I spent today with an aerial-photography operator that builds, flies and repairs its own craft. They want a bare folding quadcopter airframe with landing legs, 1,000 a year. They add the motors, propellers, electronics, battery and wiring themselves.

**Flight**
- Motor axes 410 mm apart diagonally, within 2 mm. 10 inch propellers are standard, and 11 inch must also fit.
- Each rotor gives up to 10 N of thrust and 0.2 N·m of torque, at about 12,000 rpm. Open arms must have no play.
- It carries a 550 g battery on two 20 mm straps, a 350 g gimbal with camera at the nose, and 300 g of motors and electronics.
- Their take-off budget allows 213 g for the frame. Above 270 g they won't take it.

**Packing**
- Folded, without propellers, battery and camera, it goes into a 300 x 180 x 100 mm case.
- Crews fold it several times a day by hand, with no tools or loose parts and no more than 10 N from a finger. It must stay folded by itself.

**What it must fit**
- Motors 28 mm across, with M3 screws on a 16 x 19 mm cross.
- A 50 g flight controller, 20 x 20 mm pattern for M3, up to 18 mm tall. It must be shielded from rotor vibration and guarded against knocks from above and in front.
- A 30 g GPS with compass, at least 80 mm above the controller's base.
- 100 mm of free height under the body for the camera.
- A light at each corner, visible from below, run from the flight battery: 14.8 V nominal, 16.8 V full.

**Use**
- Dry weather, -5 to 40 °C. They land on tarmac and roofs, so the feet must be soft and leave no marks.
- A crew must be able to change a broken leg on site with hand tools. Arms can wait for the workshop.

---

**What the case and the rotors ask**

The motor axes form a rectangle of about 290 mm a side, and the case is 180 mm wide, so the arms must fold. At take-off the craft weighs about 1.46 kg (0.26 frame + 0.55 + 0.35 + 0.30), or 3.6 N per rotor in hover when the load is balanced. The hard case is full thrust: 10 N at 116 mm from a pivot, or 1.16 N·m. Rotor torque adds 0.2 N·m in the plane of the arms.

**Arms fold sideways**

Arms that fold down would need about 136 mm of depth, from pivot to the tip of the motor seat; the case has 100. Plug-in arms would be loose parts. So each arm swings flat beside the body, on an upright pivot.

The front pivots stand 45 mm off the centre line and the rear ones 55.5, so that a folded front arm lies inside the rear one. Reaches of 116 and 110 mm, at headings of 58.5° and 126.5° from the nose, put the motors on a rectangle of 291 x 288 mm. The tips of 11 inch propellers (279.4 mm) then pass 8.4 mm apart.

Folded arms lie about 16 mm apart, axis to axis, so a motor seat of 14.5 mm radius overlaps the next tube. Flanges on the seat posts lift each motor plate 0.9 mm above its own tube, and that is the clearance. The price is a fixed order: front arms first, then rear.

**Two decks hold the pivot at both ends**

One 3 mm plate would weigh as much as two of 1.5 mm, but would hold each pivot bolt at one end only, and the bolt would bend. I use two plates, 13 mm apart: a 10 mm tube, two 1.2 mm root plates and two 0.3 mm polyester films.

Each arm turns on an aluminium sleeve, pressed into the lower plate and piloted in the upper one. An M3 bolt with a disc spring clamps the stack at 186 N. Thrust presses the arm's tail down on a long film shim, up to 11.5 mm behind the pivot. The clamp therefore resists 186 x 11.5 = 2.1 N·m about the tail's end, against 10 x 127.5 = 1.28.

The same clamp gives the friction that keeps an arm folded: 2 faces x 0.2 x 186 N x 4.1 mm = 0.3 N·m. An arm with leg and motor, about 0.1 kg at 0.1 m, needs 0.1 N·m when the frame is carried on its side.

**A latch without backlash**

A removable lock screw would need a tool. A plain spring pin needs clearance, and clearance at the root is multiplied at the motor. Instead, horns on both root plates hook round a bush between the decks, and a sprung pawl wedges behind a shoulder of the upper root plate. The tooth is an arc of 7.5 mm radius, set 1 mm off its axis. That makes a wedge of 7.6°, which holds itself where friction exceeds 0.13. Rotor torque loads the tooth with 200 / 12.4 = 16 N. Even without friction, that turns the pawl back with only 16 x 1 = 16 N·mm, against the spring's 68. A finger frees it against 3.4 to 5.4 N of spring, plus the wedge's own grip.

**The body plates decide the sheet**

Plates and tubes are woven carbon-epoxy. Phenolic laminate is lighter, but I estimate that the body plates would reach its lasting stress, about 30 MPa, at 3 to 4 N on one motor seat, which is hover. At 10 N they see up to 30 x 10 / 3 = 100 MPa. The arms pull aslant, so the sheet has plies at 45° as well as along and across the body. I take 350 MPa as its strength and allow 40% of that for lasting load, or 140 MPa.

The 10 x 10 x 0.75 mm tube sees 1,160 N·mm / 48 mm³ = 24 MPa at its pivot hole. The hole's edge can triple that to 72 MPa, against 140 with plies like the sheet's: met by estimate. It bends up 0.3 mm at full thrust, taking 40 GPa.

Carbon conducts. The lamp boards therefore have copper on their lower faces only, and the operator must sleeve the leads wherever they cross an edge.

**A motor seat on thin walls**

Screws clamping a 0.75 mm wall would bend it. Two flanged aluminium posts are bonded with epoxy through both walls, and stand 0.1 mm out below. The motor plate and the lamp board are screwed to the posts alone. At full thrust the nearer post carries 10 x 20.8 / 7 + 5 = 35 N on 21 mm² of bond, or 1.7 MPa, against some 20 for fresh toughened epoxy. Its fatigue is to be tested.

**Legs and soft feet**

A fixed leg would reach 128 mm below the arm's axis, too deep for the case. Each leg hinges between two cheeks clamped round the tube. It splays 20°, so the foot stands 39 mm outboard of the hinge, and the craft's weight presses the leg's horn on to its stop with 3.6 x 39 / 9.5 = 15 N. No lock is needed.

Each foot is a pair of foam-tyred rollers, which let it move outward as the leg spreads. The four pairs point different ways, so the craft doesn't roll along.

A disc spring keeps the hinge's friction. Cooling by 25 K shrinks the 7 mm acetal spacer by about 0.02 mm, out of 0.15 mm of spring travel.

**Compass, controller and lamps**

On the cover, the compass would sit only 21 mm above the controller's base. A mast raises it to 96 mm. Fixed upright it wouldn't fit the case, so it folds forward.

The controller deck floats on four silicone dampers, with 20.8 mm below the cover. The cover is 0.5 mm aluminium, curved down to the nose.

Each lamp board has four white lamps and two resistors in series, and draws about 29 mA at 14.8 V and 45 mA at 16.8 V. Leads are tied along the tubes, with a loop at each fold, and rise through windows in the upper plate.

**Making a thousand**

Routing the flat pieces needs no tooling, and pivot and latch holes are reamed in the same job, since their spacing sets the latch. Carbon dust is drawn off at the cutter. Posts, sleeves, bushes and axles are turned. The hub is used 8,000 times a year, so it is moulded in nylon. Body posts, dampers, disc springs and screws are bought.

**Assembly and service**

Sleeves, posts and bushes are fixed to the lower plate first. Shims, arms, springs and pawls then drop over them, and the upper plate closes the body. Hinge nuts go about 110° past first touch, which is 0.15 mm on a 0.5 mm pitch. Screws in aluminium get thread locker, since the rotors shake the frame.

A leg comes off with one bolt. An arm needs the cover and the upper plate off, 23 screws and bolts in all. That is my trade for a pivot held at both ends.

**Check against the brief**

- Diagonal 410 mm: met, 409.3. Propellers of 10 inches: met, 34 mm apart. Those of 11 inches pass 8.4 mm apart, but their tips sweep over the edge of the cover's nose, so the motor must hold them at least 25 mm above its seat: to be tested. For a lower motor, the cover's nose must be narrower.
- Thrust of 10 N: met by estimate, with 100 MPa in the body plates against 140. To be tested under load before any flight. At 12,000 rpm the rotors shake at 200 Hz, and in hover at about 120 Hz; the arm's own frequency, with its motor, has to be worked out and kept clear of both.
- No play: clamped and wedged by design; wear is to be tested. Thrust needs 1,275 / 11.5 = 111 N of the clamp's 186. About 0.06 mm of wear uses up the rest, so the pivot nuts must be reset before that.
- Battery and gimbal: the straps have 27 mm slots and the nose bracket has holes and eyes. With the battery midway between its straps, the gimbal draws the balance forward, and each front rotor takes about 4.2 N in hover. That puts up to 30 x 4.2 / 3 = 42 MPa in the body plates, against 140: met by estimate. At full thrust the gimbal pulls 9.6 N, 10 mm ahead of the nose bracket's posts: 96 / 4.6 = 21 MPa, also met.
- Mass: 213 g missed, with about 259 g estimated. Carbon-epoxy accounts for 16 g of that, at about 0.2 g more than phenolic laminate on each of some 80 cm³ of sheet and tube. The frame is only 11 g under the limit of 270 g: to be weighed. Question to the operator: can the take-off budget spare 46 g?
- Case: the bare frame fits, at about 268 x 156 x 91 mm; with motors and GPS on it, to be tested.
- Folding by hand: no tools or loose parts, met; 10 N from a finger, to be tested, since the wedge's grip adds to the spring's 5.4 N. If it takes more, the spring must be softer. Staying folded: to be tested.
- Motor and controller patterns, and 18 mm of controller height: met. A 28 mm motor clears the heads of the seat screws by 0.45 mm. Motor and plate can each shift 0.1 mm in their holes, which leaves 0.25 mm: to be tested. With the three posts of a seat 0.3 mm nearer the motor's axis, they could touch. The price is at the front arm's tip, which passes the rear latch's pressed lever by only 0.26 mm: to be tested, once the tolerances in that gap are summed. Damping, and the cover's resistance to knocks: to be tested.
- Compass height of 80 mm: met, 96. Its plate has steel screws close by, so the compass must be calibrated and tested. If they disturb it, they must be brass.
- Free height of 100 mm: met, 114 under the pivot bolts.
- Lights from 14.8 to 16.8 V, and their view from below past the feet: to be tested.
- Cold, heat and marks on roofs: to be tested.
- Leg changed on site: met, one bolt.

design.py (build123d, millimetres) builds the pieces and their assembly, and ends with product, the parts list, where each made piece names the folder of its shop programs. Its other words: bodies: what moves as one, the first standing still; joins: how the copies of a body hold; joints: a tree, each at 0 in the pose drawn; stops: copies that meet at the end of a range; springs: their two ends; order: each copy with the way it comes from, and how far; show: about six seconds of the product at work; carries: the load of its use; yearly: how many are made in a year; spec: the ratings, loads, sizes and flows of such a product; tools: tool points with their payload; tolerances: datums, sizes and fits that matter, by piece. Part 1 of 2:

FILE: design.py
"""Folding 410 mm carbon quadcopter frame. x points to the nose, y to the left, z up."""
from math import acos, asin, atan2, cos, degrees, dist, hypot, radians, sin, sqrt, tan

from build123d import *


# ---------------------------------------------------------------- stock and screws
CARBON = "carbon fibre (CFRP)"
ALUMINIUM, ACETAL, FILM, SPRING_WIRE = "aluminium 6061-T6", "acetal (POM)", "PET", "stainless spring steel 301"
PLATE, THIN = 1.5, 1.2
TUBE, TUBE_WALL = 10, 0.75
INSIDE_R = 0.8  # least inside corner of a routed plate
EDGE = 0.3  # lead-in of turned pieces
RUN_FIT, PRESS_FIT = 0.04, 0.04  # a turned pin is so much under or over its reamed hole
NIP = 0.05  # a post is so much shorter than the tube that its screws clamp
SEAT_PROUD, SEAT_PROUD_BAND = 0.1, 0.05  # a motor's posts stand so far out under the tube, so that their screws don't bend its walls; their tolerance
M2, M25, M3 = 2, 2.5, 3
CLEAR = {M2: 2.2, M25: 2.7, M3: 3.2}
PITCH = {M2: 0.4, M25: 0.45, M3: 0.5}
TAP_DRILL = {M2: 1.6, M25: 2.05, M3: 2.5}
BUTTON = {M2: (3.5, 1.3, 1.3), M25: (4.7, 1.4, 1.5), M3: (5.7, 1.65, 2)}  # ISO 7380: head diameter, height, key
NUT = {M2: (4, 1.6, 2.2), M25: (5, 2, 2.75), M3: (5.5, 2.4, 4)}  # ISO 10511: flats, height of the hexagon, height with the insert
PAN = (4, 1.6)  # ISO 7045 M2: head diameter, height
# A disc spring under the nut of each hinge keeps its friction through cold, creep and wear: 186 N at its fitted height
DISC_D, DISC_T, DISC_FREE, DISC_FITTED = 8, 0.4, 0.6, 0.45

# ---------------------------------------------------------------- body; heights count from the arms' axes
WASHER_D, WASHER, SHIM_END_R = 11, 0.3, 6  # the friction washer over each arm root and the shim under it
GAP = TUBE + 2 * THIN + 2 * WASHER
DECK = GAP / 2 + PLATE
WAIST = 27
TAIL_X = -96
POST_D, POST_HOLE, NOSE_SLEEVE_D = 4.5, 4.6, 7
POST_FRONT, POST_MID, POST_WING, POST_TAIL = (81, 21.5), (0.5, 22.5), (-60, 29.5), (-80, 29.5)
POST_NOSE, POST_CENTRE = (95, 15), (76, 0)
# Left half of both plates from the tail to the front wing: x, y, corner radius
FLANK = [(TAIL_X, 22.5, 4), (-90.5, 26, 3), (-90.5, 54, 6), (-85, 61.5, 3), (-74, 61.5, 3), (-48.5, WAIST, 5),
         (59.5, WAIST, 4), (77, 52.5, 2), (86, 52.5, 4), (91.5, 47, 4), (91.5, 28.5, 6)]
LOWER_NOSE = [(99.5, 18, 6), (99.5, 8.5, 3)]
LOWER_NOTCH = (81, 0, 1)
UPPER_NOSE = [(98.5, 21, 5), (102.3, 14, 4)]
# Holes (x, y, diameter) and slots (x, y, length, width, angle) on the left, mirrored to the right
LOWER_HOLES = [(-86.5, 22.5, 3), (-82.5, 0, 3), (-8.5, 22.5, 3), (43.5, 22.5, 3), (49, 24, 2), (55, 24, 2),
               (61, 22.5, 3), (65.5, 15, 3), (75.5, 15, 5.5), (88, 22, 3)]
LOWER_SLOTS = [(-90.5, 0, 11, 3, 90), (-90.5, 12.5, 9, 3, 90), (-82.5, 11, 11, 3, 90), (-75.5, 0, 11, 2.5, 90),
               (-29.5, 22.5, 27, 3, 0), (22, 22.5, 27, 3, 0)]  # the long ones take the battery straps
CHEVRON = [(0, 0, 1.5), (-4.5, 6.5, 1.5), (-16.5, 6.5, INSIDE_R), (-11.5, 0, 1)]
CHEVRON_X, CHEVRON_PITCH, CHEVRONS = -48, 30.5, 4
DIAMOND_X, DIAMOND = 62, (16.5, 15)
UPPER_HOLES = [(-86.5, 22.5, 3), (-86.5, 15.5, 3), (-74.5, 15.5, 3.5), (-70.5, 24, 3), (-50.5, 14.5, 3), (-47.5, 22, 2.5),
               (-41.5, 22, 2.5), (-20.5, 14, 3), (50, 24, 2), (55, 24, 2), (61, 22, 3), (76, 14, 3), (88, 21.5, 3)]
UPPER_SLOTS = [(-90.5, 0, 14.5, 3, 90), (-82, 8.5, 6, 2.5, 90), (-74.5, 0, 14.5, 3, 90), (-60, 9, 7.5, 5, -30)]
UPPER_WINDOWS, UPPER_WINDOW = (-26, 14, 53), (28, 20, 5)  # x of each; length, width, corner: ways for the builder's leads
COVER_SLOT = (99.8, 0, 22, 2, 90)
NOSE_EYE, NOSE_EYE_D, NOSE_EYE_R, NOSE_LOBE_R = (110, 13.8), 1.5, 2.2, 4.5
NOSE_FRONT, NOSE_TAB, NOSE_GAP_X = 108.5, 9.6, 105.5
NOSE_HOLES = [(105, 0, 3), (105, 7, 3), (93, 0, 3)]

# ---------------------------------------------------------------- controller deck
DAMPER_X, DAMPER_PITCH = 14, (36, 31)
DAMPER_H, DAMPER_D, DAMPER_NECK, DAMPER_LIP, DAMPER_LIP_H, DAMPER_BORE = 8, 8.6, 5, 6.6, 1, 3
DECK_LOBE_R, DECK_SIDE = 4.7, 17.7
CONTROLLER, DECK_WINDOW = 20, 12  # 20 x 20 flight controller pattern for M3

# ---------------------------------------------------------------- cover
COVER_T, COVER_HALF, COVER_NOSE_HALF = 0.5, 26, 17.5
COVER_POST_H = 30
COVER_POSTS = [(43.5, 22.3), (-31.5, 22.3)]
COVER_REAR, COVER_BROW = -41.5, 50
COVER_ROLLS = [(80, 25), (27, 65)]  # outer radius and angle, each followed by a short flat
COVER_FLAT = 1
COVER_TONGUE = 19  # stands in the slot of the upper plate
COVER_TAPER = (57, 81, 40)  # from x, to x, radius of the blends
COVER_HOLES = [(31.5, 12, 5.5), (43.5, 12, 5.5)]
COVER_ARROW = [(21.8, -5, INSIDE_R), (31.5, 0, INSIDE_R), (21.8, 5, INSIDE_R)]
COVER_OVAL_X, COVER_OVAL = 52.5, (15.5, 7.6, 2.6)  # length, width, end radius
COVER_Z = DECK + COVER_POST_H

# ---------------------------------------------------------------- arms; x runs outward from the pivot, y towards the fold
# The headings put the four motors on a rectangle, with 8 mm or more between the tips of 11 inch propellers
FRONT = dict(pivot=(83.5, 45), heading=58.5, reach=116, fold=123.2, hand=1, spring_post=POST_FRONT, stop_post=POST_FRONT, lever=20, heel=7)
# The rear lever is shorter than the front one, so that the front arm's tip passes it whether it is pressed or not
REAR = dict(pivot=(-81.5, 55.5), heading=126.5, reach=110, fold=124.1, hand=-1, spring_post=POST_WING, stop_post=POST_TAIL, lever=17, heel=12)
CORNERS = {"front left": (FRONT, 1), "front right": (FRONT, -1), "rear left": (REAR, 1), "rear right": (REAR, -1)}
TUBE_TAIL, TUBE_END = 11.5, 12.5  # behind the pivot; short of the motor's axis
TUBE_BORE, TUBE_HOLE = TUBE - 2 * TUBE_WALL, 4.5  # the holes for root post and sleeve are reamed
ROOT_HALF, ROOT_END, ROOT_SCREW = 8.25, 23.5, 18.2
PIN_X, PIN_D = -8.3, 2  # pin hole through the plates and the open arm
SLEEVE_FLANGE_D, SLEEVE_FLANGE, SLEEVE_BORE = 9, 0.5, 3.1  # the flange is the disc spring's seat
SLEEVE_SHORT = 0.3  # it ends inside the upper plate, so that the bolt's head presses that plate on to the arm
COLLAR_H = TUBE_BORE - 0.15  # the pivot collar slides into the tube's raw bore
PIVOT_BOLT = 22
SHORT_SCREW, POST_SCREW, LONG_SCREW = 5, 6, 8  # the tips of two screws in one post stay 1.5 or more apart
END_THREAD = 8  # how deep the axles and cover posts are tapped

LATCH, RELEASE = (-18.5, -2), 20
BUSH_COLLAR_D, BUSH_COLLAR_H, BUSH_D, BUSH_HOLE, BUSH_SPIGOT, BUSH_THREAD = 6.6, 1.8, 4.3, 3, 1.3, 6
LATCH_Z, LATCH_HOLE, LATCH_SCREW = 5.1, 3.8, 5
LATCH_HUB_R = BUSH_COLLAR_D / 2  # the upper horn bears on the hub as the lower one does on the collar
LOCK_R, LOCK_ANGLE, LOCK_DEPTH, LOCK_LAND = 7.5, 44, 2, 1.9
LOCK_OFFSET = 1  # the tooth's face is an arc this far off the axis: a wedge of 7.6 degrees, which takes up play and locks itself
TOOTH_LEAD, TOOTH_TRAIL, TOOTH_R = 4, 20, 0.5  # degrees of that arc before and behind the contact; its corners
TAIL_R, HORN_END = 15.1, 19.5
FLANK_NOTCH, FLANK_NOTCH_DEPTH = (-2, -8.5, -10), 2.4  # start, bottom, end: the tooth swings through it as the arm turns
LEVER_ANGLE, LEVER_R, LEVER_EYE = 95, 2.4, 1.6
HEEL_R, HEEL_WEB = 1.7, (8.6, 150, 4)  # the web from lever to heel: distance, direction and radius of its hollow
WIRE, COIL_R, COIL_PITCH, COILS, COIL_TOP, SPRING_PRELOAD = 1, 2.75, 1.1, 7, 4.2, 55
WIRE_BEND_R, WIRE_RUN, WIRE_TOP, WIRE_OVERHANG = 1.7, 2.5, 17, 3

# Motor seat and lamp board; x counts from the motor's axis
SEAT_R, SEAT_BORE, SEAT_NECK, SEAT_BACK, SEAT_BLEND = 14.5, 9, 8.4, -28.5, 10
TIP_X, TIP_R = 17.3, 3
SEAT_FLANGE_D, SEAT_LIFT = 6.5, 0.9  # the flanges of its posts lift the plate clear of the other folded arm's tube
SEAT_Z, BOARD_Z = TUBE / 2 + SEAT_LIFT, -TUBE / 2 - SEAT_PROUD
SEAT_SCREWS = (-24.3, -17.3)  # their heads and the tip screw's clear a 28 mm motor by 0.45, of which play in the holes can take 0.2
MOTOR_PATTERN = (16, 19)  # M3 cross of 22 mm outrunners; with the closer pair across the arm, their heads clear the other folded arm
SMALL_PATTERN, SMALL_SLOT = (14, 19), 2.4  # M2 slots between them
BOARD_T = 1
BOARD_OUTLINE = [(-28, 8.6, 2), (-2.2, 8.6, 1), (0.6, 6.4, 1), (3.4, 9.6, 1), (11.8, 9.6, 1.5)]
BOARD_TIP = (22.2, 0, 3.3)
BOARD_ACCESS = [(-8.7, 0, 6.2, 4.8, 0), (8.7, 0, 6.2, 4.4, 0)]  # a key reaches the motor's screws through these
LEDS, LAMP_SIZE = [(-1.2, 3), (7.6, 5.9)], 5
SOLDER_PAD = (-7.5, 5.6)

# ---------------------------------------------------------------- legs
LEG_X, LEG_DROP = -39.5, 11  # the hinge: from the motor's axis, under the arm's axis
CLAMP_D, CLAMP_SPREAD, CLAMP_SCREW = 3.2, 8.5, 5
CLAMP_SEAT, CLAMP_SEAT_R = 0.3, 2  # the upper spacer lies in a cross groove, which holds the bracket along the tube
CLAMP_Z = (TUBE + CLAMP_D) / 2
CLAMPS = [(0, CLAMP_Z - CLAMP_SEAT), (CLAMP_SPREAD, -CLAMP_Z), (-CLAMP_SPREAD, -CLAMP_Z)]
CHEEK_LOBE_R, CHEEK_HUB_R, CHEEK_WAIST = 2.5, 4.4, (14.5, 7, 10)  # the waist: centre and radius
CHEEK_WINDOW = [(-5.2, -5.5, 1.2), (5.2, -5.5, 1.2), (0, 1.5, 1.5)]
TIE_X, TIE_D = -54, 2  # cross hole in the tube
LEG_LENGTH, LEG_SPLAY = 114, 20
LEG_ROOT_R, LEG_TIP_R, LEG_HORN = 4.4, 4.4, 10
LEG_CROWN_X = 56
LEG_OUTER, LEG_MIDDLE, LEG_INNER = (12.2, 200), (7, 220), (1.9, 240)  # rise at the crown, radius
LEG_HORN_BLEND = (8.5, 11.8, 4)
LEG_SLOTS, LEG_SLOT_W = [(14, 46), (61.5, 97)], 2.5
LEG_HOLES, LEG_HOLE_D = (8.5, 53.5), 2
LEG_TIE = 103.5
LEG_GAP = TUBE - 2 * PLATE
LEG_SPACER_D, LEG_BOLT, LEG_TIE_BOLT = 7, 18, 14
AXLE_D, AXLE_COLLAR_D, AXLE_HOLE = 4.5, 6, 4.6
ROLLER_SPACER_D, ROLLER_IN, ROLLER_FLOAT = 6, 9, 0.25
HUB_W, HUB_FLANGE_D, HUB_FLANGE, HUB_BARREL_D, HUB_WALL = 15, 17.5, 1.1, 15, 0.8
HUB_BORE, HUB_RECESS_D, HUB_RECESS, HUB_BOSS_IN, HUB_DRAFT = 4.7, 6.8, 2.2, 2.5, 1
HUB_EDGE_R, HUB_CORNER_R = 0.4, 0.5
TYRE_D, TYRE_EDGE_R = 20.5, 1
AXLE_HALF = ROLLER_IN + HUB_W - HUB_RECESS + ROLLER_FLOAT
ARM_Z = TYRE_D / 2 + LEG_LENGTH * cos(radians(LEG_SPLAY)) + LEG_DROP

# ---------------------------------------------------------------- mast; x and z count from its hinge
MAST_X, MAST_FOOT_H, MAST_LEAN, MAST_H = -28.5, 5.2, 31, 67.5
MAST_Z = COVER_Z + COVER_T + THIN + MAST_FOOT_H
MAST_W, MAST_END_R, MAST_GAP, MAST_BOLT, MAST_HINGE_BOLT = 11, 4.7, 7, 14, 16
MAST_STOP, MAST_STOP_D = (-8.4, 8.6), 4.5
MAST_HEAD_BOLTS = (65.5, 74.5)  # along the strip
MAST_HOLES, MAST_SLOT = [(59, -3), (48.5, 2.5)], (28, 0, 20, 2.5, 0)  # along and across the strip
FOOT_BACK, FOOT_FRONT, FOOT_SCREWS = -13, 4.4, (-9.5, -4.3)
FOOT_LIP, FOOT_HORN, FOOT_LIP_R = (-5, 6.4), (-12.2, 7.7), 1.2  # the seat of the stop sleeve
BLOCK_THREAD = 7.6  # in the acetal foot and head
HEAD_OUTLINE = [(-46.5, MAST_H, 0.5), (-46.5, 57.5, 2), (-37, 52, 2), (-30.5, 52, 3), (-30.5, MAST_H, 0.5)]
BASE_OUTLINE = [(COVER_REAR, COVER_HALF, 3), (-26.5, COVER_HALF, 3), (-26.5, 8, 2), (-24, 6, 1.5)]
BASE_SLOT = (-33, 12.5, 10, 2, 90)
GPS_OUTLINE = [(-47.5, 14, 3.5), (-28, 14, 3), (-20, 9.5, 3)]
GPS_SCREWS = (-43, -34)
GPS_HOLES = [(-43.5, 10.5, 2.5), (-26.5, 0, 2.5)]


# ================================================================ plane geometry
def polar(r, angle, centre=(0, 0)):
    return (centre[0] + r * cos(radians(angle)), centre[1] + r * sin(radians(angle)))


def bearing(point, centre=(0, 0)):
    return degrees(atan2(point[1] - centre[1], point[0] - centre[0]))


def turned(point, angle, shift=(0, 0)):
    return polar(hypot(*point), bearing(point) + angle, shift)


def opening(a, b, opposite):
    """The angle between the sides a and b of a triangle."""
    return degrees(acos((a * a + b * b - opposite * opposite) / (2 * a * b)))


def both_sides(rows):
    """Features on the left and their twins on the right; a slot's angle is mirrored too."""
    return [*rows, *[(r[0], -r[1], *r[2:4], *[-a for a in r[4:]]) for r in rows if r[1]]]


def symmetric(half):
    """A closed outline from its left half."""
    return [*half, *[(x, -y, r) for x, y, r in half[::-1] if y]]


def belt(wheels):
    """The face inside a belt laid anticlockwise round circles (x, y, r); a negative r is a hollow."""
    spans = []
    for a, b in zip(wheels, wheels[1:] + wheels[:1]):
        way = bearing(b, a) - degrees(asin((b[2] - a[2]) / dist(a[:2], b[:2])))
        spans.append((polar(a[2], way - 90, a), polar(b[2], way - 90, b), way))
    edges = []
    for wheel, (_, arrive, before), (leave, end, after) in zip(wheels, spans[-1:] + spans, spans):
        sweep = (after - before) % 360 if wheel[2] > 0 else -((before - after) % 360)
        edges.append(Edge.make_three_point_arc(arrive, polar(wheel[2], before + sweep / 2 - 90, wheel), leave))
        edges.append(Edge.make_line(leave, end))
    return Face(Wire(edges))


def rounded(corners):
    """The face of a polygon (x, y, r) with a radius of its own at each corner."""
    if sum(a[0] * b[1] - b[0] * a[1] for a, b in zip(corners, corners[1:] + corners[:1])) < 0:
        corners = corners[::-1]
    wheels = []
    for a, b, c in zip(corners[-1:] + corners, corners, corners[1:] + corners[:1]):
        turn = (bearing(c, b) - bearing(b, a) + 180) % 360 - 180
        r = b[2] if turn > 0 else -b[2]
        wheels.append((*polar(r / cos(radians(turn / 2)), bearing(b, a) + turn / 2 + 90, b), r))
    return belt(wheels)


def holes(rows):
    """Round holes (x, y, diameter) as faces."""
    return [Face(Wire.make_circle(d / 2, Plane((x, y, 0)))) for x, y, d in rows]


def slots(rows):
    """Slots (x, y, length, width, angle) as faces."""
    return [belt([(*polar(end * (length - w) / 2, angle, (x, y)), w / 2) for end in (-1, 1)]) for x, y, length, w, angle in rows]


def on_body(arm, point):
    """A point of the left arm, in the body's coordinates."""
    return turned((point[0], point[1] * arm["hand"]), arm["heading"], arm["pivot"])


def on_arm(arm, point):
    """A point of the body, in the left arm's coordinates."""
    x, y = turned((point[0] - arm["pivot"][0], point[1] - arm["pivot"][1]), -arm["heading"])
    return (x, y * arm["hand"])


def at_lock(along, across):
    """A point by the latch's locking face, from the latch's axis."""
    return turned((along, across), LOCK_ANGLE)


def on_leg(x):
    """The point of the leg's curved middle line at x along its chord."""
    rise, r = LEG_MIDDLE
    return (x, rise - r + sqrt(r * r - (x - LEG_CROWN_X) ** 2))


def on_mast(along, across=0):
    return turned((along, -across), 90 + MAST_LEAN)


BODY_POSTS = both_sides([POST_FRONT, POST_MID, POST_WING, POST_TAIL])
NOSE_POSTS = both_sides([POST_NOSE, POST_CENTRE])
ALL_POSTS = BODY_POSTS + NOSE_POSTS
DAMPERS = both_sides([(DAMPER_X + end * DAMPER_PITCH[0] / 2, DAMPER_PITCH[1] / 2) for end in (1, -1)])
REAMED_HOLES = both_sides([(*on_body(arm, p), d) for arm in (FRONT, REAR) for p, d in (((0, 0), TUBE_HOLE), (LATCH, BUSH_HOLE))])
SHARED_HOLES = [(*p, CLEAR[M3]) for p in ALL_POSTS] + REAMED_HOLES + both_sides([(*on_body(arm, (PIN_X, 0)), PIN_D) for arm in (FRONT, REAR)])
COVER_SCREWS = [(*p, CLEAR[M3]) for p in both_sides(COVER_POSTS)]
FOOT_HOLES = [(MAST_X + x, 0, CLEAR[M25]) for x in FOOT_SCREWS]
LEG_STOP = turned((CLAMP_SPREAD, LEG_DROP - CLAMP_Z), 90 - LEG_SPLAY)  # the outer clamp spacer, seen from the leg


# ================================================================ body
def make_lower_plate():
    with BuildPart() as plate:
        with BuildSketch():
            add(rounded(symmetric([*FLANK, *LOWER_NOSE, LOWER_NOTCH])))
            add(holes(SHARED_HOLES + both_sides(LOWER_HOLES)), mode=Mode.SUBTRACT)
            add(slots(both_sides(LOWER_SLOTS)), mode=Mode.SUBTRACT)
            with Locations([(CHEVRON_X + k * CHEVRON_PITCH, 0) for k in range(CHEVRONS)]):
                add(rounded(symmetric(CHEVRON)), mode=Mode.SUBTRACT)
            with Locations((DIAMOND_X, 0)):
                add(rounded(symmetric([(DIAMOND[0] / 2, 0, 1), (0, DIAMOND[1] / 2, 1), (-DIAMOND[0] / 2, 0, 1)])), mode=Mode.SUBTRACT)
        extrude(amount=PLATE)
    return plate.part


def make_upper_plate():
    with BuildPart() as plate:
        with BuildSketch():
            add(rounded(symmetric([*FLANK, *UPPER_NOSE])))
            add(holes(SHARED_HOLES + COVER_SCREWS + both_sides(UPPER_HOLES)), mode=Mode.SUBTRACT)
            add(holes([(*p, DAMPER_NECK) for p in DAMPERS]), mode=Mode.SUBTRACT)
            add(slots(both_sides([*UPPER_SLOTS, COVER_SLOT])), mode=Mode.SUBTRACT)
            with Locations([(x, 0) for x in UPPER_WINDOWS]):
                RectangleRounded(*UPPER_WINDOW, mode=Mode.SUBTRACT)
        extrude(amount=PLATE)
    return plate.part


def make_nose_bracket():
    """Carries the builder's gimbal on its row of holes and its two eyed prongs."""
    left = [(NOSE_FRONT - 1.5, NOSE_TAB - 1.5, 1.5), (NOSE_GAP_X, NOSE_TAB + INSIDE_R, -INSIDE_R), (*NOSE_EYE, NOSE_EYE_R), (*POST_NOSE, NOSE_LOBE_R)]
    with BuildPart() as bracket:
        with BuildSketch():
            add(belt(symmetric([*left, (*POST_CENTRE, NOSE_LOBE_R)])))
            add(holes([(*p, CLEAR[M3]) for p in NOSE_POSTS]), mode=Mode.SUBTRACT)
            add(holes(both_sides([*NOSE_HOLES, (*NOSE_EYE, NOSE_EYE_D)])), mode=Mode.SUBTRACT)
        extrude(amount=THIN)
    return bracket.part


def make_controller_deck():
    x, y = DAMPER_PITCH[0] / 2, DAMPER_PITCH[1] / 2
    side, end, blend = DECK_SIDE, x + DECK_SIDE - y, 3
    run = DECK_LOBE_R + blend / 2 + 0.5
    quarter = [(end + blend, y - run, -blend), (x, y, DECK_LOBE_R), (x - run, side + blend, -blend)]
    with BuildPart() as deck:
        with BuildSketch():
            add(belt(symmetric(quarter + [(-a, b, r) for a, b, r in quarter[::-1]])))
            with GridLocations(*DAMPER_PITCH, 2, 2):
                Circle(DAMPER_NECK / 2, mode=Mode.SUBTRACT)
            with GridLocations(CONTROLLER, CONTROLLER, 2, 2):
                Circle(CLEAR[M3] / 2, mode=Mode.SUBTRACT)
            RectangleRounded(DECK_WINDOW, DECK_WINDOW, 3, mode=Mode.SUBTRACT)
        extrude(amount=THIN)
    return deck.part


def make_damper():
    """Hollow silicone ball with a buttoning neck at each end."""
    bore, neck, lip, half = DAMPER_BORE / 2, DAMPER_NECK / 2, DAMPER_LIP / 2, DAMPER_H / 2
    with BuildPart() as damper:
        with BuildSketch(Plane.XZ):
            with BuildLine():
                for up, plate in ((1, THIN), (-1, PLATE)):
                    top = half + plate + DAMPER_LIP_H
                    Polyline((lip, up * half), (neck, up * half), (neck, up * (half + plate)), (lip, up * (half + plate)),
                             (lip - EDGE, up * top), (bore, up * top), (bore, up * (half - 1)))
                ThreePointArc((lip, half), (DAMPER_D / 2, 0), (lip, -half))
                ThreePointArc((bore, half - 1), (DAMPER_D / 2 - 1, 0), (bore, 1 - half))
            make_face()
        revolve(axis=Axis.Z)
    return damper.part


def cover_path():
    """The cover's outer face from the side: (start, middle, end) of each roll, and the end of the flat after it."""
    point, slope, steps = (COVER_BROW, COVER_T), 0, []
    for r, angle in COVER_ROLLS:
        centre = polar(r, slope - 90, point)
        arc = [polar(r, 90 + slope - angle * share, centre) for share in (0, 0.5, 1)]
        slope -= angle
        point = polar(COVER_FLAT, slope, arc[2])
        steps.append((arc, point))
    return steps


def cover_plan(taper=COVER_TAPER[:2], nose=((NOSE_FRONT, COVER_NOSE_HALF, 1),)):
    """The cover seen from above; with the taper and the nose unrolled, its flat blank."""
    (start, end), blend = taper, COVER_TAPER[2]
    length, width, tip = COVER_OVAL
    reach = length / 2 - tip
    flank = (reach ** 2 + (width / 2) ** 2 - tip ** 2) / (width - 2 * tip) - EDGE
    with BuildSketch() as plan:
        add(rounded(symmetric([(COVER_REAR, COVER_HALF, 3), (start, COVER_HALF, blend), (end, COVER_NOSE_HALF, blend), *nose])))
        add(holes(COVER_SCREWS + FOOT_HOLES + both_sides(COVER_HOLES)), mode=Mode.SUBTRACT)
        add(rounded(COVER_ARROW), mode=Mode.SUBTRACT)
        with Locations((COVER_OVAL_X, 0)):
            add(belt([(reach, 0, tip), (0, width / 2 - flank, flank), (-reach, 0, tip), (0, flank - width / 2, flank)]), mode=Mode.SUBTRACT)
    return plan.sketch


def make_cover():
    plan, steps = cover_plan(), cover_path()
    with BuildPart() as cover:
        with BuildSketch(Plane.XZ):
            with BuildLine():
                Line((COVER_REAR, COVER_T), (COVER_BROW, COVER_T))
                for arc, end in steps:
                    ThreePointArc(*arc)
                    Line(arc[2], end)
                offset(amount=COVER_T, side=Side.RIGHT)
            make_face()
        extrude(amount=COVER_HALF + 1, both=True)
        extrude(plan, amount=2 * COVER_POST_H, both=True, mode=Mode.INTERSECT)
        with Locations([(COVER_SLOT[0], side * (COVER_TONGUE + COVER_HALF) / 2, -COVER_POST_H) for side in (1, -1)]):
            Box(COVER_HALF, COVER_HALF, COVER_HALF, align=(Align.CENTER, Align.CENTER, Align.MAX), mode=Mode.SUBTRACT)
    return cover.part


def spacer_edge(d, bore):
    return round(min(EDGE, (d - bore) / 6), 1)


def make_spacer(d, bore, length, depth=None):
    """A turned post or sleeve on z = 0; with a depth, it is drilled through and tapped so deep from both ends."""
    with BuildPart() as spacer:
        Cylinder(d / 2, length, align=(Align.CENTER, Align.CENTER, Align.MIN))
        chamfer(spacer.edges().filter_by(GeomType.CIRCLE), spacer_edge(d, bore))
        Hole((TAP_DRILL[bore] if depth else bore) / 2)
        if depth:
            with Locations(Plane.XY.offset(length), -Plane.XY):
                Hole(bore / 2, depth)
    return spacer.part


def make_stepped(steps, bore, depth=None):
    """A turned piece on z = 0 from its steps (diameter, up to); with a depth, it is drilled through and tapped so deep from both ends."""
    with BuildPart() as piece:
        for (d, top), bottom in zip(steps, [0, *[z for _, z in steps]]):
            with Locations((0, 0, bottom)):
                Cylinder(d / 2, top - bottom, align=(Align.CENTER, Align.CENTER, Align.MIN))
        rims = piece.edges().filter_by(GeomType.CIRCLE).group_by(Axis.Z)
        for rim, edge in zip((rims[0], rims[-1]), stepped_edges(steps, bore)):
            chamfer(piece.edges().filter_by(GeomType.CIRCLE).sort_by_distance(rim[0] @ 0)[0], edge)
        Hole((TAP_DRILL[bore] if depth else bore) / 2)
        if depth:
            with Locations(Plane.XY.offset(steps[-1][1]), -Plane.XY):
                Hole(bore / 2, depth)
    return piece.part


def stepped_edges(steps, bore):
    """The chamfers of the lower and the upper end."""
    return round(min(EDGE, (steps[0][0] - bore) / 5, steps[0][1] / 3), 1), round(min(EDGE, (steps[-1][0] - bore) / 5), 1)


# Bought standoffs and spacers: outside diameter, bore, length
BODY_POST = (POST_D, M3, GAP)
COVER_POST = (POST_D, M3, COVER_POST_H, END_THREAD)
TIP_POST = (POST_D, M3, SEAT_Z - BOARD_Z)
CLAMP_SPACER = (CLAMP_D, M2, TUBE)  # as long as the tube and the leg are wide, so the cheeks stay flat
LEG_SPACER = (LEG_SPACER_D, CLEAR[M3], LEG_GAP)
MAST_SLEEVE = (MAST_STOP_D, CLEAR[M25], MAST_GAP)
# Turned ones
NOSE_POST = (POST_D, M3, GAP - THIN)
NOSE_SLEEVE = (NOSE_SLEEVE_D, POST_HOLE, GAP - THIN)
ROOT_POST = (TUBE_HOLE - RUN_FIT, M3, TUBE - NIP)  # through the tube, shut in by the root plates
PIVOT_COLLAR = (TUBE_BORE - RUN_FIT, POST_HOLE, COLLAR_H)  # inside the tube, where it backs the walls against an overtightened pivot bolt
ROLLER_SPACER = (ROLLER_SPACER_D, AXLE_HOLE, ROLLER_IN + HUB_BOSS_IN - TUBE / 2 - ROLLER_FLOAT)
# Stepped ones: diameter, up to
SEAT_STEPS = [(SEAT_FLANGE_D, SEAT_LIFT), (POST_D, SEAT_Z - BOARD_Z)]
SLEEVE_STEPS = [(SLEEVE_FLANGE_D, SLEEVE_FLANGE), (TUBE_HOLE + PRESS_FIT, SLEEVE_FLANGE + PLATE),
                (TUBE_HOLE - RUN_FIT, SLEEVE_FLANGE + 2 * DECK - SLEEVE_SHORT)]
BUSH_STEPS = [(BUSH_HOLE - RUN_FIT, BUSH_SPIGOT), (BUSH_COLLAR_D, BUSH_SPIGOT + BUSH_COLLAR_H), (BUSH_D, BUSH_SPIGOT + GAP / 2 + LATCH_Z),
              (LATCH_HOLE - RUN_FIT, BUSH_SPIGOT + GAP), (BUSH_HOLE - RUN_FIT, 2 * BUSH_SPIGOT + GAP)]


def make_body_post():
    return make_spacer(*BODY_POST)


def make_nose_post():
    return make_spacer(*NOSE_POST)


def make_nose_sleeve():
    return make_spacer(*NOSE_SLEEVE)


def make_cover_post():
    return make_spacer(*COVER_POST)


def make_root_post():
    return make_spacer(*ROOT_POST)


def make_tip_post():
    return make_spacer(*TIP_POST)


def make_seat_post():
    """Bonded into both walls of the tube; the motor plate lies on its flange and the LED board on its foot"""
    return make_stepped(SEAT_STEPS, M3)


def make_pivot_sleeve():
    """The arm's journal: pressed up through the lower plate to its flange, and piloted in the upper plate"""
    return make_stepped(SLEEVE_STEPS, SLEEVE_BORE)


def make_pivot_collar():
    return make_spacer(*PIVOT_COLLAR)


def make_latch_bush():
    """Stop for the open arm, arbor for the spring and journal for the latch, with a spigot in each plate"""
    return make_stepped(BUSH_STEPS, M2, BUSH_THREAD)


def make_clamp_spacer():
    return make_spacer(*CLAMP_SPACER)


def make_leg_spacer():
    return make_spacer(*LEG_SPACER)


def make_roller_spacer():
    return make_spacer(*ROLLER_SPACER)


def make_mast_sleeve():
    return make_spacer(*MAST_SLEEVE)


# ================================================================ arms
def tube_holes(arm):
    """Upright holes of an arm's tube: x, diameter."""
    return [(PIN_X, PIN_D), (0, TUBE_HOLE), (ROOT_SCREW, TUBE_HOLE), *[(arm["reach"] + x, POST_HOLE) for x in SEAT_SCREWS]]


def make_tube(arm):
    with BuildPart() as tube:
        with BuildSketch(Plane.YZ.offset(-TUBE_TAIL)):
            RectangleRounded(TUBE, TUBE, TUBE_WALL)
            Rectangle(TUBE_BORE, TUBE_BORE, mode=Mode.SUBTRACT)
        extrude(amount=TUBE_TAIL + arm["reach"] - TUBE_END)
        for x, d in tube_holes(arm):
            with Locations((x, 0, 0)):
                Hole(d / 2)
        with Locations(Plane.XZ.shift_origin((arm["reach"] + TIE_X, 0, 0))):
            Hole(TIE_D / 2)
        with Locations(Plane.XZ.shift_origin((arm["reach"] + LEG_X, 0, TUBE / 2 - CLAMP_SEAT + CLAMP_SEAT_R))):
            Hole(CLAMP_SEAT_R)
    return tube.part


def make_front_tube():
    return make_tube(FRONT)


def make_rear_tube():
    return make_tube(REAR)


def make_root_plate():
    """The horns of both plates hook round the latch's axis when the arm is open; the tooth then wedges behind the shoulder."""
    def lock(along, across, r):
        return (*turned(at_lock(along, across), 0, LATCH), r)

    start, bottom, end = FLANK_NOTCH
    horn = LATCH[1] - LATCH_HUB_R
    ramp = (-TAIL_R - LATCH[0] - LOCK_DEPTH * sin(radians(LOCK_ANGLE))) / cos(radians(LOCK_ANGLE))
    with BuildPart() as plate:
        with BuildSketch():
            add(rounded([(ROOT_END, -ROOT_HALF, 2), (ROOT_END, ROOT_HALF, 2),
                         (start, ROOT_HALF, 2), (bottom, ROOT_HALF - FLANK_NOTCH_DEPTH, 1), (end, ROOT_HALF, 1),
                         (-sqrt(TAIL_R ** 2 - ROOT_HALF ** 2), ROOT_HALF, 1.5),
                         lock(LOCK_R, LOCK_LAND, TOOTH_R), lock(LOCK_R, -LOCK_DEPTH, INSIDE_R), lock(ramp, -LOCK_DEPTH, 1),
                         (-TAIL_R, horn, -TAIL_R - LATCH[0]), (-HORN_END, horn, INSIDE_R), (-HORN_END, -ROOT_HALF, 2)]))
            add(holes([(0, 0, TUBE_HOLE), (ROOT_SCREW, 0, CLEAR[M3]), (PIN_X, 0, PIN_D)]), mode=Mode.SUBTRACT)
        extrude(amount=THIN)
    return plate.part


def make_root_shim():
    """Lies from the pivot to the latch bush and bears the tube's tail, which thrust and landing press down"""
    span = hypot(*LATCH)
    with BuildPart() as shim:
        with BuildSketch():
            add(belt([(0, 0, WASHER_D / 2), (span, 0, SHIM_END_R)]))
            add(holes([(0, 0, POST_HOLE), (-PIN_X, 0, 2 * PIN_D), (span, 0, BUSH_COLLAR_D + EDGE)]), mode=Mode.SUBTRACT)
        extrude(amount=WASHER)
    return shim.part


def make_friction_washer():
    with BuildPart() as washer:
        Cylinder(WASHER_D / 2, WASHER, align=(Align.CENTER, Align.CENTER, Align.MIN))
        Hole(POST_HOLE / 2)
    return washer.part


def make_latch(arm):
    """A pawl: the tooth takes the arm's push almost straight to the axis, and the heel ends its swing on a body post."""
    post = on_arm(arm, arm["stop_post"])
    heel = bearing(post, LATCH) - opening(arm["heel"], dist(post, LATCH), HEEL_R + POST_D / 2) - RELEASE
    centre, eye = at_lock(0, LOCK_OFFSET), polar(arm["lever"], LEVER_ANGLE)
    lead = polar(EDGE, LOCK_ANGLE - TOOTH_LEAD - 90, polar(LOCK_R - TOOTH_R, LOCK_ANGLE - TOOTH_LEAD, centre))
    trail = polar(LOCK_R + 1.02, LOCK_ANGLE + TOOTH_TRAIL, centre)
    with BuildPart() as latch:
        with BuildSketch():
            add(belt([(0, 0, LATCH_HUB_R), (*polar(LATCH_HUB_R + 1.05, LOCK_ANGLE - 18), -1), (*lead, TOOTH_R), (*centre, LOCK_R),
                      (*trail, -1), (*eye, LEVER_R), (*polar(*HEEL_WEB[:2]), -HEEL_WEB[2]),
                      (*polar(arm["heel"], heel), HEEL_R), (*polar(LATCH_HUB_R + 1.02, heel + 24), -1)]))
            add(holes([(0, 0, LATCH_HOLE), (*eye, LEVER_EYE)]), mode=Mode.SUBTRACT)
        extrude(amount=THIN)
    return latch.part


def make_front_latch():
    return make_latch(FRONT)


def make_rear_latch():
    return make_latch(REAR)


def spring_layout(arm):
    """Directions and lengths of a latch spring, which winds anticlockwise and downward from the leg on the post."""
    post = on_arm(arm, arm["spring_post"])
    aside = COIL_R + (POST_D + WIRE) / 2
    back = bearing(post, LATCH) - degrees(asin(aside / dist(post, LATCH)))
    eye = LEVER_ANGLE - degrees((LEVER_EYE - WIRE) / 2 / arm["lever"])  # the wire bears on the eye's wall
    out = eye + degrees(asin(COIL_R / arm["lever"]))
    wound = 360 * COILS + (out - back - 180) % 360
    low = COIL_TOP - COIL_PITCH * wound / 360
    span = sqrt(arm["lever"] ** 2 - COIL_R ** 2)
    return dict(back=back, leg=sqrt(dist(post, LATCH) ** 2 - aside ** 2) + WIRE_OVERHANG, out=out, wound=wound, low=low, span=span,
                knee=LATCH_Z - WIRE_BEND_R, eye=eye)


def spring_seats(arm, hand):
    """Where the spring bears on the post and in the latch's eye."""
    s = spring_layout(arm)
    fixed, moving = polar(s["leg"] - WIRE_OVERHANG, s["back"], polar(COIL_R, s["back"] + 90)), polar(arm["lever"], s["eye"])
    return (fixed[0], hand * fixed[1], COIL_TOP), (moving[0], hand * moving[1], LATCH_Z + THIN / 2)


def make_spring(arm, hand):
    """Torsion spring of 68 to 92 N mm, 3.4 to 5.4 N at the levers; its long leg rises through the latch's eye."""
    s = spring_layout(arm)
    start, leave = polar(COIL_R, s["back"] + 90), polar(COIL_R, s["out"] - 90)
    corners = [(0, s["low"]), (WIRE_RUN, s["low"]), (s["span"], s["knee"]), (s["span"], WIRE_TOP)]
    with BuildPart() as spring:
        with BuildSketch(Plane.XZ):
            with Locations((COIL_R, (COIL_TOP + s["low"]) / 2)):
                Rectangle(WIRE + 0.04, COIL_TOP - s["low"] + WIRE + 0.04)
        revolve(axis=Axis.Z)
        with BuildSketch(Plane((*start, COIL_TOP), z_dir=(*polar(1, s["back"]), 0))):
            Circle(WIRE / 2)
        extrude(amount=s["leg"])
        with BuildLine() as leg:
            FilletPolyline([(*polar(run, s["out"], leave), z) for run, z in corners], radius=WIRE_BEND_R)
        with BuildSketch(Plane((*leave, s["low"]), z_dir=(*polar(1, s["out"]), 0))):
            Circle(WIRE / 2)
        sweep(path=leg.wire())
        if hand < 0:
            mirror(about=Plane.XZ, mode=Mode.REPLACE)
    return spring.part


def make_front_left_spring():
    return make_spring(FRONT, 1)


def make_front_right_spring():
    return make_spring(FRONT, -1)


def make_rear_left_spring():
    return make_spring(REAR, -1)


def make_rear_right_spring():
    return make_spring(REAR, 1)


SEAT_HOLES = [(x, 0, CLEAR[M3]) for x in (*SEAT_SCREWS, TIP_X)]


def make_motor_plate():
    blend_x = -sqrt((SEAT_R + SEAT_BLEND) ** 2 - (SEAT_NECK + SEAT_BLEND) ** 2) - 0.1
    left = [(TIP_X, 0, TIP_R), (0, 0, SEAT_R), (blend_x, SEAT_NECK + SEAT_BLEND, -SEAT_BLEND), (SEAT_BACK + 1.5, SEAT_NECK - 1.5, 1.5)]
    with BuildPart() as plate:
        with BuildSketch():
            add(belt(left + [(x, -y, r) for x, y, r in left[:0:-1]]))
            add(holes([*SEAT_HOLES, (0, 0, SEAT_BORE)]), mode=Mode.SUBTRACT)
            for (near, far), width, first in ((MOTOR_PATTERN, CLEAR[M3], 0), (SMALL_PATTERN, SMALL_SLOT, 45)):
                with PolarLocations((near + far) / 4, 4, first):
                    SlotCenterToCenter((far - near) / 2, width, mode=Mode.SUBTRACT)
        extrude(amount=PLATE)
    return plate.part


def make_led_board():
    with BuildPart() as board:
        with BuildSketch():
            add(rounded(symmetric([*BOARD_OUTLINE, BOARD_TIP])))
            add(holes(SEAT_HOLES) + slots(BOARD_ACCESS), mode=Mode.SUBTRACT)
        extrude(amount=BOARD_T)
    return board.part


# ================================================================ legs
def make_cheek():
    top, outer, inner = [(*p, CHEEK_LOBE_R) for p in CLAMPS]
    x, y, r = CHEEK_WAIST
    with BuildPart() as cheek:
        with BuildSketch():
            add(belt([top, (-x, y, -r), inner, (0, -LEG_DROP, CHEEK_HUB_R), outer, (x, y, -r)]))
            add(holes([*[(*p, CLEAR[M2]) for p in CLAMPS], (0, -LEG_DROP, CLEAR[M3])]), mode=Mode.SUBTRACT)
            add(rounded(CHEEK_WINDOW), mode=Mode.SUBTRACT)
        extrude(amount=THIN)
    return cheek.part


def make_leg_plate():
    """x runs from the hinge to the axle. The craft's weight presses the horn against the outer clamp spacer."""
    stop = LEG_STOP[0] + CLAMP_D / 2
    with BuildPart() as plate:
        with BuildSketch():
            add(belt([(0, 0, LEG_ROOT_R), (LEG_CROWN_X, LEG_INNER[0] - LEG_INNER[1], -LEG_INNER[1]), (LEG_LENGTH, 0, LEG_TIP_R),
                      (LEG_CROWN_X, LEG_OUTER[0] - LEG_OUTER[1], LEG_OUTER[1]), (*LEG_HORN_BLEND[:2], -LEG_HORN_BLEND[2]),
                      (stop + INSIDE_R, LEG_HORN, INSIDE_R), (stop - 1, LEG_ROOT_R + 1.1, -1)]))
            add(holes([(0, 0, CLEAR[M3]), (LEG_LENGTH, 0, AXLE_HOLE), (*on_leg(LEG_TIE), CLEAR[M2])]), mode=Mode.SUBTRACT)
            add(holes([(*on_leg(x), LEG_HOLE_D) for x in LEG_HOLES]), mode=Mode.SUBTRACT)
            for start, end in LEG_SLOTS:
                SlotArc(Edge.make_three_point_arc(on_leg(start), on_leg((start + end) / 2), on_leg(end)), LEG_SLOT_W, mode=Mode.SUBTRACT)
        extrude(amount=PLATE)
    return plate.part


def make_axle():
    """Its collar is caught between the leg plates; the end screws seat on it and leave the hubs free."""
    with BuildPart() as axle:
        Cylinder(AXLE_D / 2, 2 * AXLE_HALF)
        chamfer(axle.edges().filter_by(GeomType.CIRCLE), EDGE)
        Cylinder(AXLE_COLLAR_D / 2, LEG_GAP)
        Hole(TAP_DRILL[M3] / 2)
        with Locations(Plane.XY.offset(AXLE_HALF), -Plane.XY.offset(-AXLE_HALF)):
            Hole(M3 / 2, END_THREAD)
    return axle.part

def make_hub():
    """A spool, cored out from its inner face at z = 0, with a recess for the screw's head in its outer face."""
    lean = tan(radians(HUB_DRAFT))
    web, seat = HUB_W - HUB_FLANGE, HUB_W - HUB_RECESS
    bore, barrel, flange, recess = HUB_BORE / 2, HUB_BARREL_D / 2, HUB_FLANGE_D / 2, HUB_RECESS_D / 2
    boss, room = bore + HUB_WALL, barrel - HUB_WALL + 0.1
    # The half section: radius, height, and the corner's radius if it has one
    corners = [(bore + lean / 2 * (seat - HUB_BOSS_IN), HUB_BOSS_IN), (boss, HUB_BOSS_IN),
               (boss + lean * (seat - HUB_WALL - HUB_BOSS_IN), seat - HUB_WALL, HUB_CORNER_R), (recess + HUB_WALL - 0.2, seat - 0.2, HUB_CORNER_R),
               (recess + HUB_WALL, web, HUB_CORNER_R), (room - lean * web, web, HUB_CORNER_R), (room, 0),
               (flange, 0, HUB_EDGE_R), (flange, HUB_FLANGE - 0.1), (barrel, HUB_FLANGE, HUB_CORNER_R),
               (barrel, HUB_W - HUB_FLANGE, HUB_CORNER_R), (flange, HUB_W - HUB_FLANGE + 0.1), (flange, HUB_W, HUB_EDGE_R),
               (recess + lean * HUB_RECESS, HUB_W), (recess, seat, HUB_CORNER_R), (bore, seat)]
    with BuildPart() as hub:
        with BuildSketch(Plane.XZ) as section:
            Polygon(*[corner[:2] for corner in corners], align=None)
            for x, y, r in [corner for corner in corners if corner[2:]]:
                fillet(section.vertices().sort_by_distance((x, y, 0))[0], r)
        revolve(axis=Axis.Z)
    return hub.part


TYRE_W = HUB_W - 2 * HUB_FLANGE


def make_tyre():
    with BuildPart() as tyre:
        with BuildSketch():
            Circle(TYRE_D / 2)
            Circle(HUB_BARREL_D / 2, mode=Mode.SUBTRACT)
        extrude(amount=TYRE_W)
        fillet(tyre.edges().filter_by(GeomType.CIRCLE).group_by(SortBy.RADIUS)[-1], TYRE_EDGE_R)
    return tyre.part


# ================================================================ mast
def make_mast_base():
    with BuildPart() as base:
        with BuildSketch():
            add(rounded(symmetric(BASE_OUTLINE)))
            add(holes([h for h in COVER_SCREWS if h[0] < 0] + FOOT_HOLES) + slots(both_sides([BASE_SLOT])), mode=Mode.SUBTRACT)
        extrude(amount=THIN)
    return base.part


def make_mast_foot():
    """Drawn from the side. The raised mast's stop sleeve lies in the seat between lip and horn."""
    with BuildPart() as foot:
        with BuildSketch():
            add(belt([(FOOT_BACK + 0.5, 0.5 - MAST_FOOT_H, 0.5), (FOOT_FRONT - 0.5, 0.5 - MAST_FOOT_H, 0.5), (0, 0, FOOT_FRONT),
                      (*FOOT_LIP, FOOT_LIP_R), (*MAST_STOP, -MAST_STOP_D / 2), (*FOOT_HORN, FOOT_LIP_R)]))
            Circle(CLEAR[M3] / 2, mode=Mode.SUBTRACT)
        extrude(amount=MAST_GAP)
        with Locations([Plane((x, -MAST_FOOT_H, MAST_GAP / 2), z_dir=(0, -1, 0)) for x in FOOT_SCREWS]):
            Hole(M25 / 2, BLOCK_THREAD + 1)
    return foot.part


def make_mast_strip():
    lean, corner = radians(MAST_LEAN), 1
    height = MAST_H - corner - 0.1  # the strips end just under the GPS plate
    top = [(side * (MAST_W / 2 - corner) / cos(lean) - height * tan(lean), height, corner) for side in (1, -1)]
    with BuildPart() as strip:
        with BuildSketch():
            add(belt([(0, 0, MAST_END_R), (*on_mast(MAST_W), MAST_W / 2), *top, (*MAST_STOP, 3)]))
            add(holes([(0, 0, CLEAR[M3]), *[(*p, CLEAR[M25]) for p in [MAST_STOP, *map(on_mast, MAST_HEAD_BOLTS)]]]), mode=Mode.SUBTRACT)
            add(holes([(*on_mast(*p), LEG_HOLE_D) for p in MAST_HOLES]), mode=Mode.SUBTRACT)
            add(slots([(*on_mast(*MAST_SLOT[:2]), *MAST_SLOT[2:4], 90 + MAST_LEAN)]), mode=Mode.SUBTRACT)
        extrude(amount=THIN)
    return strip.part


def make_mast_head():
    with BuildPart() as head:
        with BuildSketch():
            add(rounded(HEAD_OUTLINE))
            add(holes([(*on_mast(along), CLEAR[M25]) for along in MAST_HEAD_BOLTS]), mode=Mode.SUBTRACT)
        extrude(amount=MAST_GAP)
        with Locations([Plane((x, MAST_H, MAST_GAP / 2), z_dir=(0, 1, 0)) for x in GPS_SCREWS]):
            Hole(M25 / 2, BLOCK_THREAD + 1)
    return head.part


def make_gps_plate():
    with BuildPart() as plate:
        with BuildSketch():
            add(rounded(symmetric(GPS_OUTLINE)))
            add(holes(both_sides(GPS_HOLES) + [(x, 0, CLEAR[M25]) for x in GPS_SCREWS]), mode=Mode.SUBTRACT)
        extrude(amount=THIN)
    return plate.part


# ================================================================ bought fasteners
def make_screw(d, length):
    across, high, key = BUTTON[d]
    with BuildPart() as screw:
        with BuildSketch(Plane.XZ):
            with BuildLine():
                Polyline((0.62 * key, high), (0, high), (0, -length), (0.38 * d, -length), (d / 2, 0.12 * d - length), (d / 2, 0),
                         (across / 2, 0), (across / 2, 0.15 * high))
                RadiusArc((across / 2, 0.15 * high), (0.62 * key, high), -0.55 * across)
            make_face()
        revolve(axis=Axis.Z)
        with BuildSketch(Plane.XY.offset(high)):
            RegularPolygon(key / 2, 6, major_radius=False)
        extrude(amount=-0.6 * high, mode=Mode.SUBTRACT)
    return screw.part


def make_lock_nut(d):
    flats, high, total = NUT[d]
    with BuildPart() as nut:
        with BuildSketch():
            RegularPolygon(flats / 2, 6, major_radius=False)
        extrude(amount=high)
        Cylinder(0.47 * flats, total, align=(Align.CENTER, Align.CENTER, Align.MIN))
        fillet(nut.edges().sort_by(Axis.Z)[-1], 0.4)
        Hole(d / 2)
    return nut.part


def make_pan_screw(length):
    across, high = PAN
    with BuildPart() as screw:
        with BuildSketch(Plane.XZ):
            with BuildLine():
                Polyline((0.3 * across, high), (0, high), (0, -length), (0.38 * M2, -length), (M2 / 2, 0.12 * M2 - length), (M2 / 2, 0),
                         (across / 2, 0), (across / 2, 0.45 * high))
                RadiusArc((across / 2, 0.45 * high), (0.3 * across, high), -0.3 * across)
            make_face()
        revolve(axis=Axis.Z)
        with BuildSketch(Plane.XY.offset(high)):
            for angle in (0, 90):
                Rectangle(0.5 * across, 0.12 * across, angle)
        extrude(amount=-0.6 * high, mode=Mode.SUBTRACT)
    return screw.part


def make_disc_spring():
    """Drawn unloaded, with its outer edge on z = 0."""
    with BuildPart() as disc:
        with BuildSketch(Plane.XZ):
            Polygon((DISC_D / 2, 0), (DISC_D / 2, DISC_T), (CLEAR[M3] / 2, DISC_FREE), (CLEAR[M3] / 2, DISC_FREE - DISC_T), align=None)
        revolve(axis=Axis.Z)
    return disc.part


# ================================================================ places
BODY = Pos(0, 0, ARM_Z)
DOWN = Rot(180, 0, 0)
UPRIGHT = Rot(90, 0, 0)  # a piece drawn from the side; its z then points to -y
ARMS = [BODY * Pos(arm["pivot"][0], side * arm["pivot"][1]) * Rot(0, 0, side * arm["heading"]) for arm, side in CORNERS.values()]
HANDS = [arm["hand"] * side for arm, side in CORNERS.values()]  # 1 where the arm folds anticlockwise
LATCHES = [place * Pos(LATCH[0], hand * LATCH[1]) for place, hand in zip(ARMS, HANDS)]
SEATS = [place * Pos(arm["reach"], 0) for place, (arm, _) in zip(ARMS, CORNERS.values())]
BRACKETS = [seat * Pos(LEG_X, 0) * UPRIGHT for seat in SEATS]
LEGS = [bracket * Pos(0, -LEG_DROP) * Rot(0, 0, LEG_SPLAY - 90) for bracket in BRACKETS]
AXLES = [leg * Pos(LEG_LENGTH, 0) for leg in LEGS]
TIES = [leg * Pos(*on_leg(LEG_TIE)) for leg in LEGS]
MAST = BODY * Pos(MAST_X, 0, MAST_Z)
MAST_BOLTS = [MAST * UPRIGHT * Pos(*p) for p in [MAST_STOP, *map(on_mast, MAST_HEAD_BOLTS)]]


def face(z, side=1):
    """The face at side * z, looking outward."""
    return Pos(0, 0, side * z) * (Rot() if side > 0 else DOWN)


def flat(z, hand):
    """A thin plate from z upward, turned over for the other hand."""
    return Pos(0, 0, z) if hand > 0 else Pos(0, 0, z + THIN) * DOWN


SIDES = (1, -1)

if __name__ == "__main__":
    body_post, nose_post, cover_post, root_post = make_body_post(), make_nose_post(), make_cover_post(), make_root_post()
    seat_post, tip_post, pivot_collar, disc_spring = make_seat_post(), make_tip_post(), make_pivot_collar(), make_disc_spring()
    front_tube, rear_tube, root_plate, motor_plate = make_front_tube(), make_rear_tube(), make_root_plate(), make_motor_plate()
    front_latch, rear_latch, latch_bush, pivot_sleeve = make_front_latch(), make_rear_latch(), make_latch_bush(), make_pivot_sleeve()
    led_board, cheek, clamp_spacer, leg_plate = make_led_board(), make_cheek(), make_clamp_spacer(), make_leg_plate()
    leg_spacer, roller_spacer, axle = make_leg_spacer(), make_roller_spacer(), make_axle()
    hub, tyre, damper, mast_strip, washer = make_hub(), make_tyre(), make_damper(), make_mast_strip(), make_friction_washer()
    short_screw, screw, long_screw = make_screw(M3, SHORT_SCREW), make_screw(M3, POST_SCREW), make_screw(M3, LONG_SCREW)
    pivot_bolt, leg_bolt, root_shim, nose_sleeve = make_screw(M3, PIVOT_BOLT), make_screw(M3, LEG_BOLT), make_root_shim(), make_nose_sleeve()
    clamp_screw, tie_bolt, latch_screw = make_screw(M2, CLAMP_SCREW), make_screw(M2, LEG_TIE_BOLT), make_pan_screw(LATCH_SCREW)
    mast_bolt, block_screw = make_screw(M25, MAST_BOLT), make_screw(M25, LONG_SCREW)
    lock_nut, mast_nut, small_nut = make_lock_nut(M3), make_lock_nut(M25), make_lock_nut(M2)
    assembly = Compound(children=[
        BODY * Pos(0, 0, -DECK) * make_lower_plate(),  # Lower plate-1
        BODY * Pos(0, 0, GAP / 2) * make_upper_plate(),  # Upper plate-1
        BODY * Pos(0, 0, -GAP / 2) * make_nose_bracket(),  # Nose bracket-1
        *[BODY * Pos(*p, -GAP / 2) * body_post for p in BODY_POSTS],  # Body post
        *[BODY * Pos(*p, THIN - GAP / 2) * nose_post for p in NOSE_POSTS],  # Nose post
        *[BODY * Pos(*p, THIN - GAP / 2) * nose_sleeve for p in both_sides([POST_NOSE])],  # Nose sleeve
        *[BODY * Pos(*p) * face(DECK) * screw for p in ALL_POSTS],  # Upper screw
        *[BODY * Pos(*p) * face(DECK, -1) * screw for p in BODY_POSTS],  # Lower screw
        *[BODY * Pos(*p) * face(DECK, -1) * long_screw for p in NOSE_POSTS],  # Nose screw
        *[BODY * Pos(*p, DECK + DAMPER_H / 2) * damper for p in DAMPERS],  # Damper
        BODY * Pos(DAMPER_X, 0, DECK + DAMPER_H) * make_controller_deck(),  # Controller deck-1
        *[BODY * Pos(x, y, DECK) * cover_post for x, y, _ in COVER_SCREWS],  # Cover post
        *[BODY * Pos(x, y, GAP / 2) * DOWN * screw for x, y, _ in COVER_SCREWS],  # Post screw
        BODY * Pos(0, 0, COVER_Z) * make_cover(),  # Cover-1
        *[BODY * Pos(x, y, COVER_Z + COVER_T + THIN * (x < 0)) * screw for x, y, _ in COVER_SCREWS],  # Cover screw
        BODY * Pos(0, 0, COVER_Z + COVER_T) * make_mast_base(),  # Mast base-1
        MAST * UPRIGHT * Pos(0, 0, -MAST_GAP / 2) * make_mast_foot(),  # Mast foot-1
        *[BODY * Pos(x, y, COVER_Z) * DOWN * block_screw for x, y, _ in FOOT_HOLES],  # Foot screw
        *[MAST * UPRIGHT * Pos(0, 0, z) * mast_strip for z in (MAST_GAP / 2, -MAST_GAP / 2 - THIN)],  # Mast strip
        MAST_BOLTS[0] * Pos(0, 0, -MAST_GAP / 2) * make_mast_sleeve(),  # Mast sleeve-1
        MAST * UPRIGHT * Pos(0, 0, -MAST_GAP / 2) * make_mast_head(),  # Mast head-1
        *[place * face(MAST_GAP / 2 + THIN) * mast_bolt for place in MAST_BOLTS],  # Mast bolt
        *[place * face(MAST_GAP / 2 + THIN, -1) * mast_nut for place in MAST_BOLTS],  # Mast nut
        MAST * UPRIGHT * face(MAST_GAP / 2 + THIN) * make_screw(M3, MAST_HINGE_BOLT),  # Mast hinge bolt-1
        MAST * UPRIGHT * face(MAST_GAP / 2 + THIN, -1) * disc_spring,  # Mast disc spring-1
        MAST * UPRIGHT * face(MAST_GAP / 2 + THIN + DISC_FITTED, -1) * lock_nut,  # Mast hinge nut-1
        MAST * Pos(0, 0, MAST_H) * make_gps_plate(),  # GPS plate-1
        *[MAST * Pos(x, 0, MAST_H + THIN) * block_screw for x in GPS_SCREWS],  # GPS screw
        *[place * face(DECK) * pivot_bolt for place in ARMS],  # Pivot bolt
        *[place * Pos(0, 0, -DECK - SLEEVE_FLANGE) * pivot_sleeve for place in ARMS],  # Pivot sleeve
        *[place * face(DECK + SLEEVE_FLANGE, -1) * disc_spring for place in ARMS],  # Pivot disc spring
        *[place * face(DECK + SLEEVE_FLANGE + DISC_FITTED, -1) * lock_nut for place in ARMS],  # Pivot nut
        *[place * face(GAP / 2 - WASHER) * washer for place in ARMS],  # Friction washer
        *[place * Pos(0, 0, -GAP / 2) * Rot(0, 0, hand * bearing(LATCH)) * root_shim for place, hand in zip(ARMS, HANDS)],  # Root shim
        *[place * Pos(0, 0, -GAP / 2 - BUSH_SPIGOT) * latch_bush for place in LATCHES],  # Latch bush
        *[place * face(DECK) * latch_screw for place in LATCHES],  # Latch bolt
        *[place * face(DECK, -1) * latch_screw for place in LATCHES],  # Bush screw
        *[place * flat(LATCH_Z, hand) * front_latch for place, hand in zip(LATCHES[:2], HANDS[:2])],  # Front latch
        *[place * flat(LATCH_Z, hand) * rear_latch for place, hand in zip(LATCHES[2:], HANDS[2:])],  # Rear latch
        LATCHES[0] * make_front_left_spring(),  # Front left spring-1
        LATCHES[1] * make_front_right_spring(),  # Front right spring-1
        LATCHES[2] * make_rear_left_spring(),  # Rear left spring-1
        LATCHES[3] * make_rear_right_spring(),  # Rear right spring-1
        *[place * front_tube for place in ARMS[:2]],  # Front tube
        *[place * rear_tube for place in ARMS[2:]],  # Rear tube
        *[place * Pos(0, 0, -TUBE_BORE / 2) * pivot_collar for place in ARMS],  # Pivot collar
        *[place * flat(z, hand) * root_plate for place, hand in zip(ARMS, HANDS) for z in (TUBE / 2, -TUBE / 2 - THIN)],  # Root plate
        *[place * Pos(ROOT_SCREW, 0, -TUBE / 2) * root_post for place in ARMS],  # Root post
        *[place * Pos(ROOT_SCREW, 0) * face(TUBE / 2 + THIN, side) * short_screw for place in ARMS for side in SIDES],  # Root screw
        *[seat * Pos(x, 0, SEAT_Z) * DOWN * seat_post for seat in SEATS for x in SEAT_SCREWS],  # Seat post
        *[seat * Pos(TIP_X, 0, BOARD_Z) * tip_post for seat in SEATS],  # Tip post
        *[seat * face(SEAT_Z) * motor_plate for seat in SEATS],  # Motor plate
        *[seat * Pos(x, 0) * face(SEAT_Z + PLATE) * screw for seat in SEATS for x, _, _ in SEAT_HOLES],  # Seat screw
        *[seat * Pos(0, 0, BOARD_Z) * DOWN * led_board for seat in SEATS],  # LED board
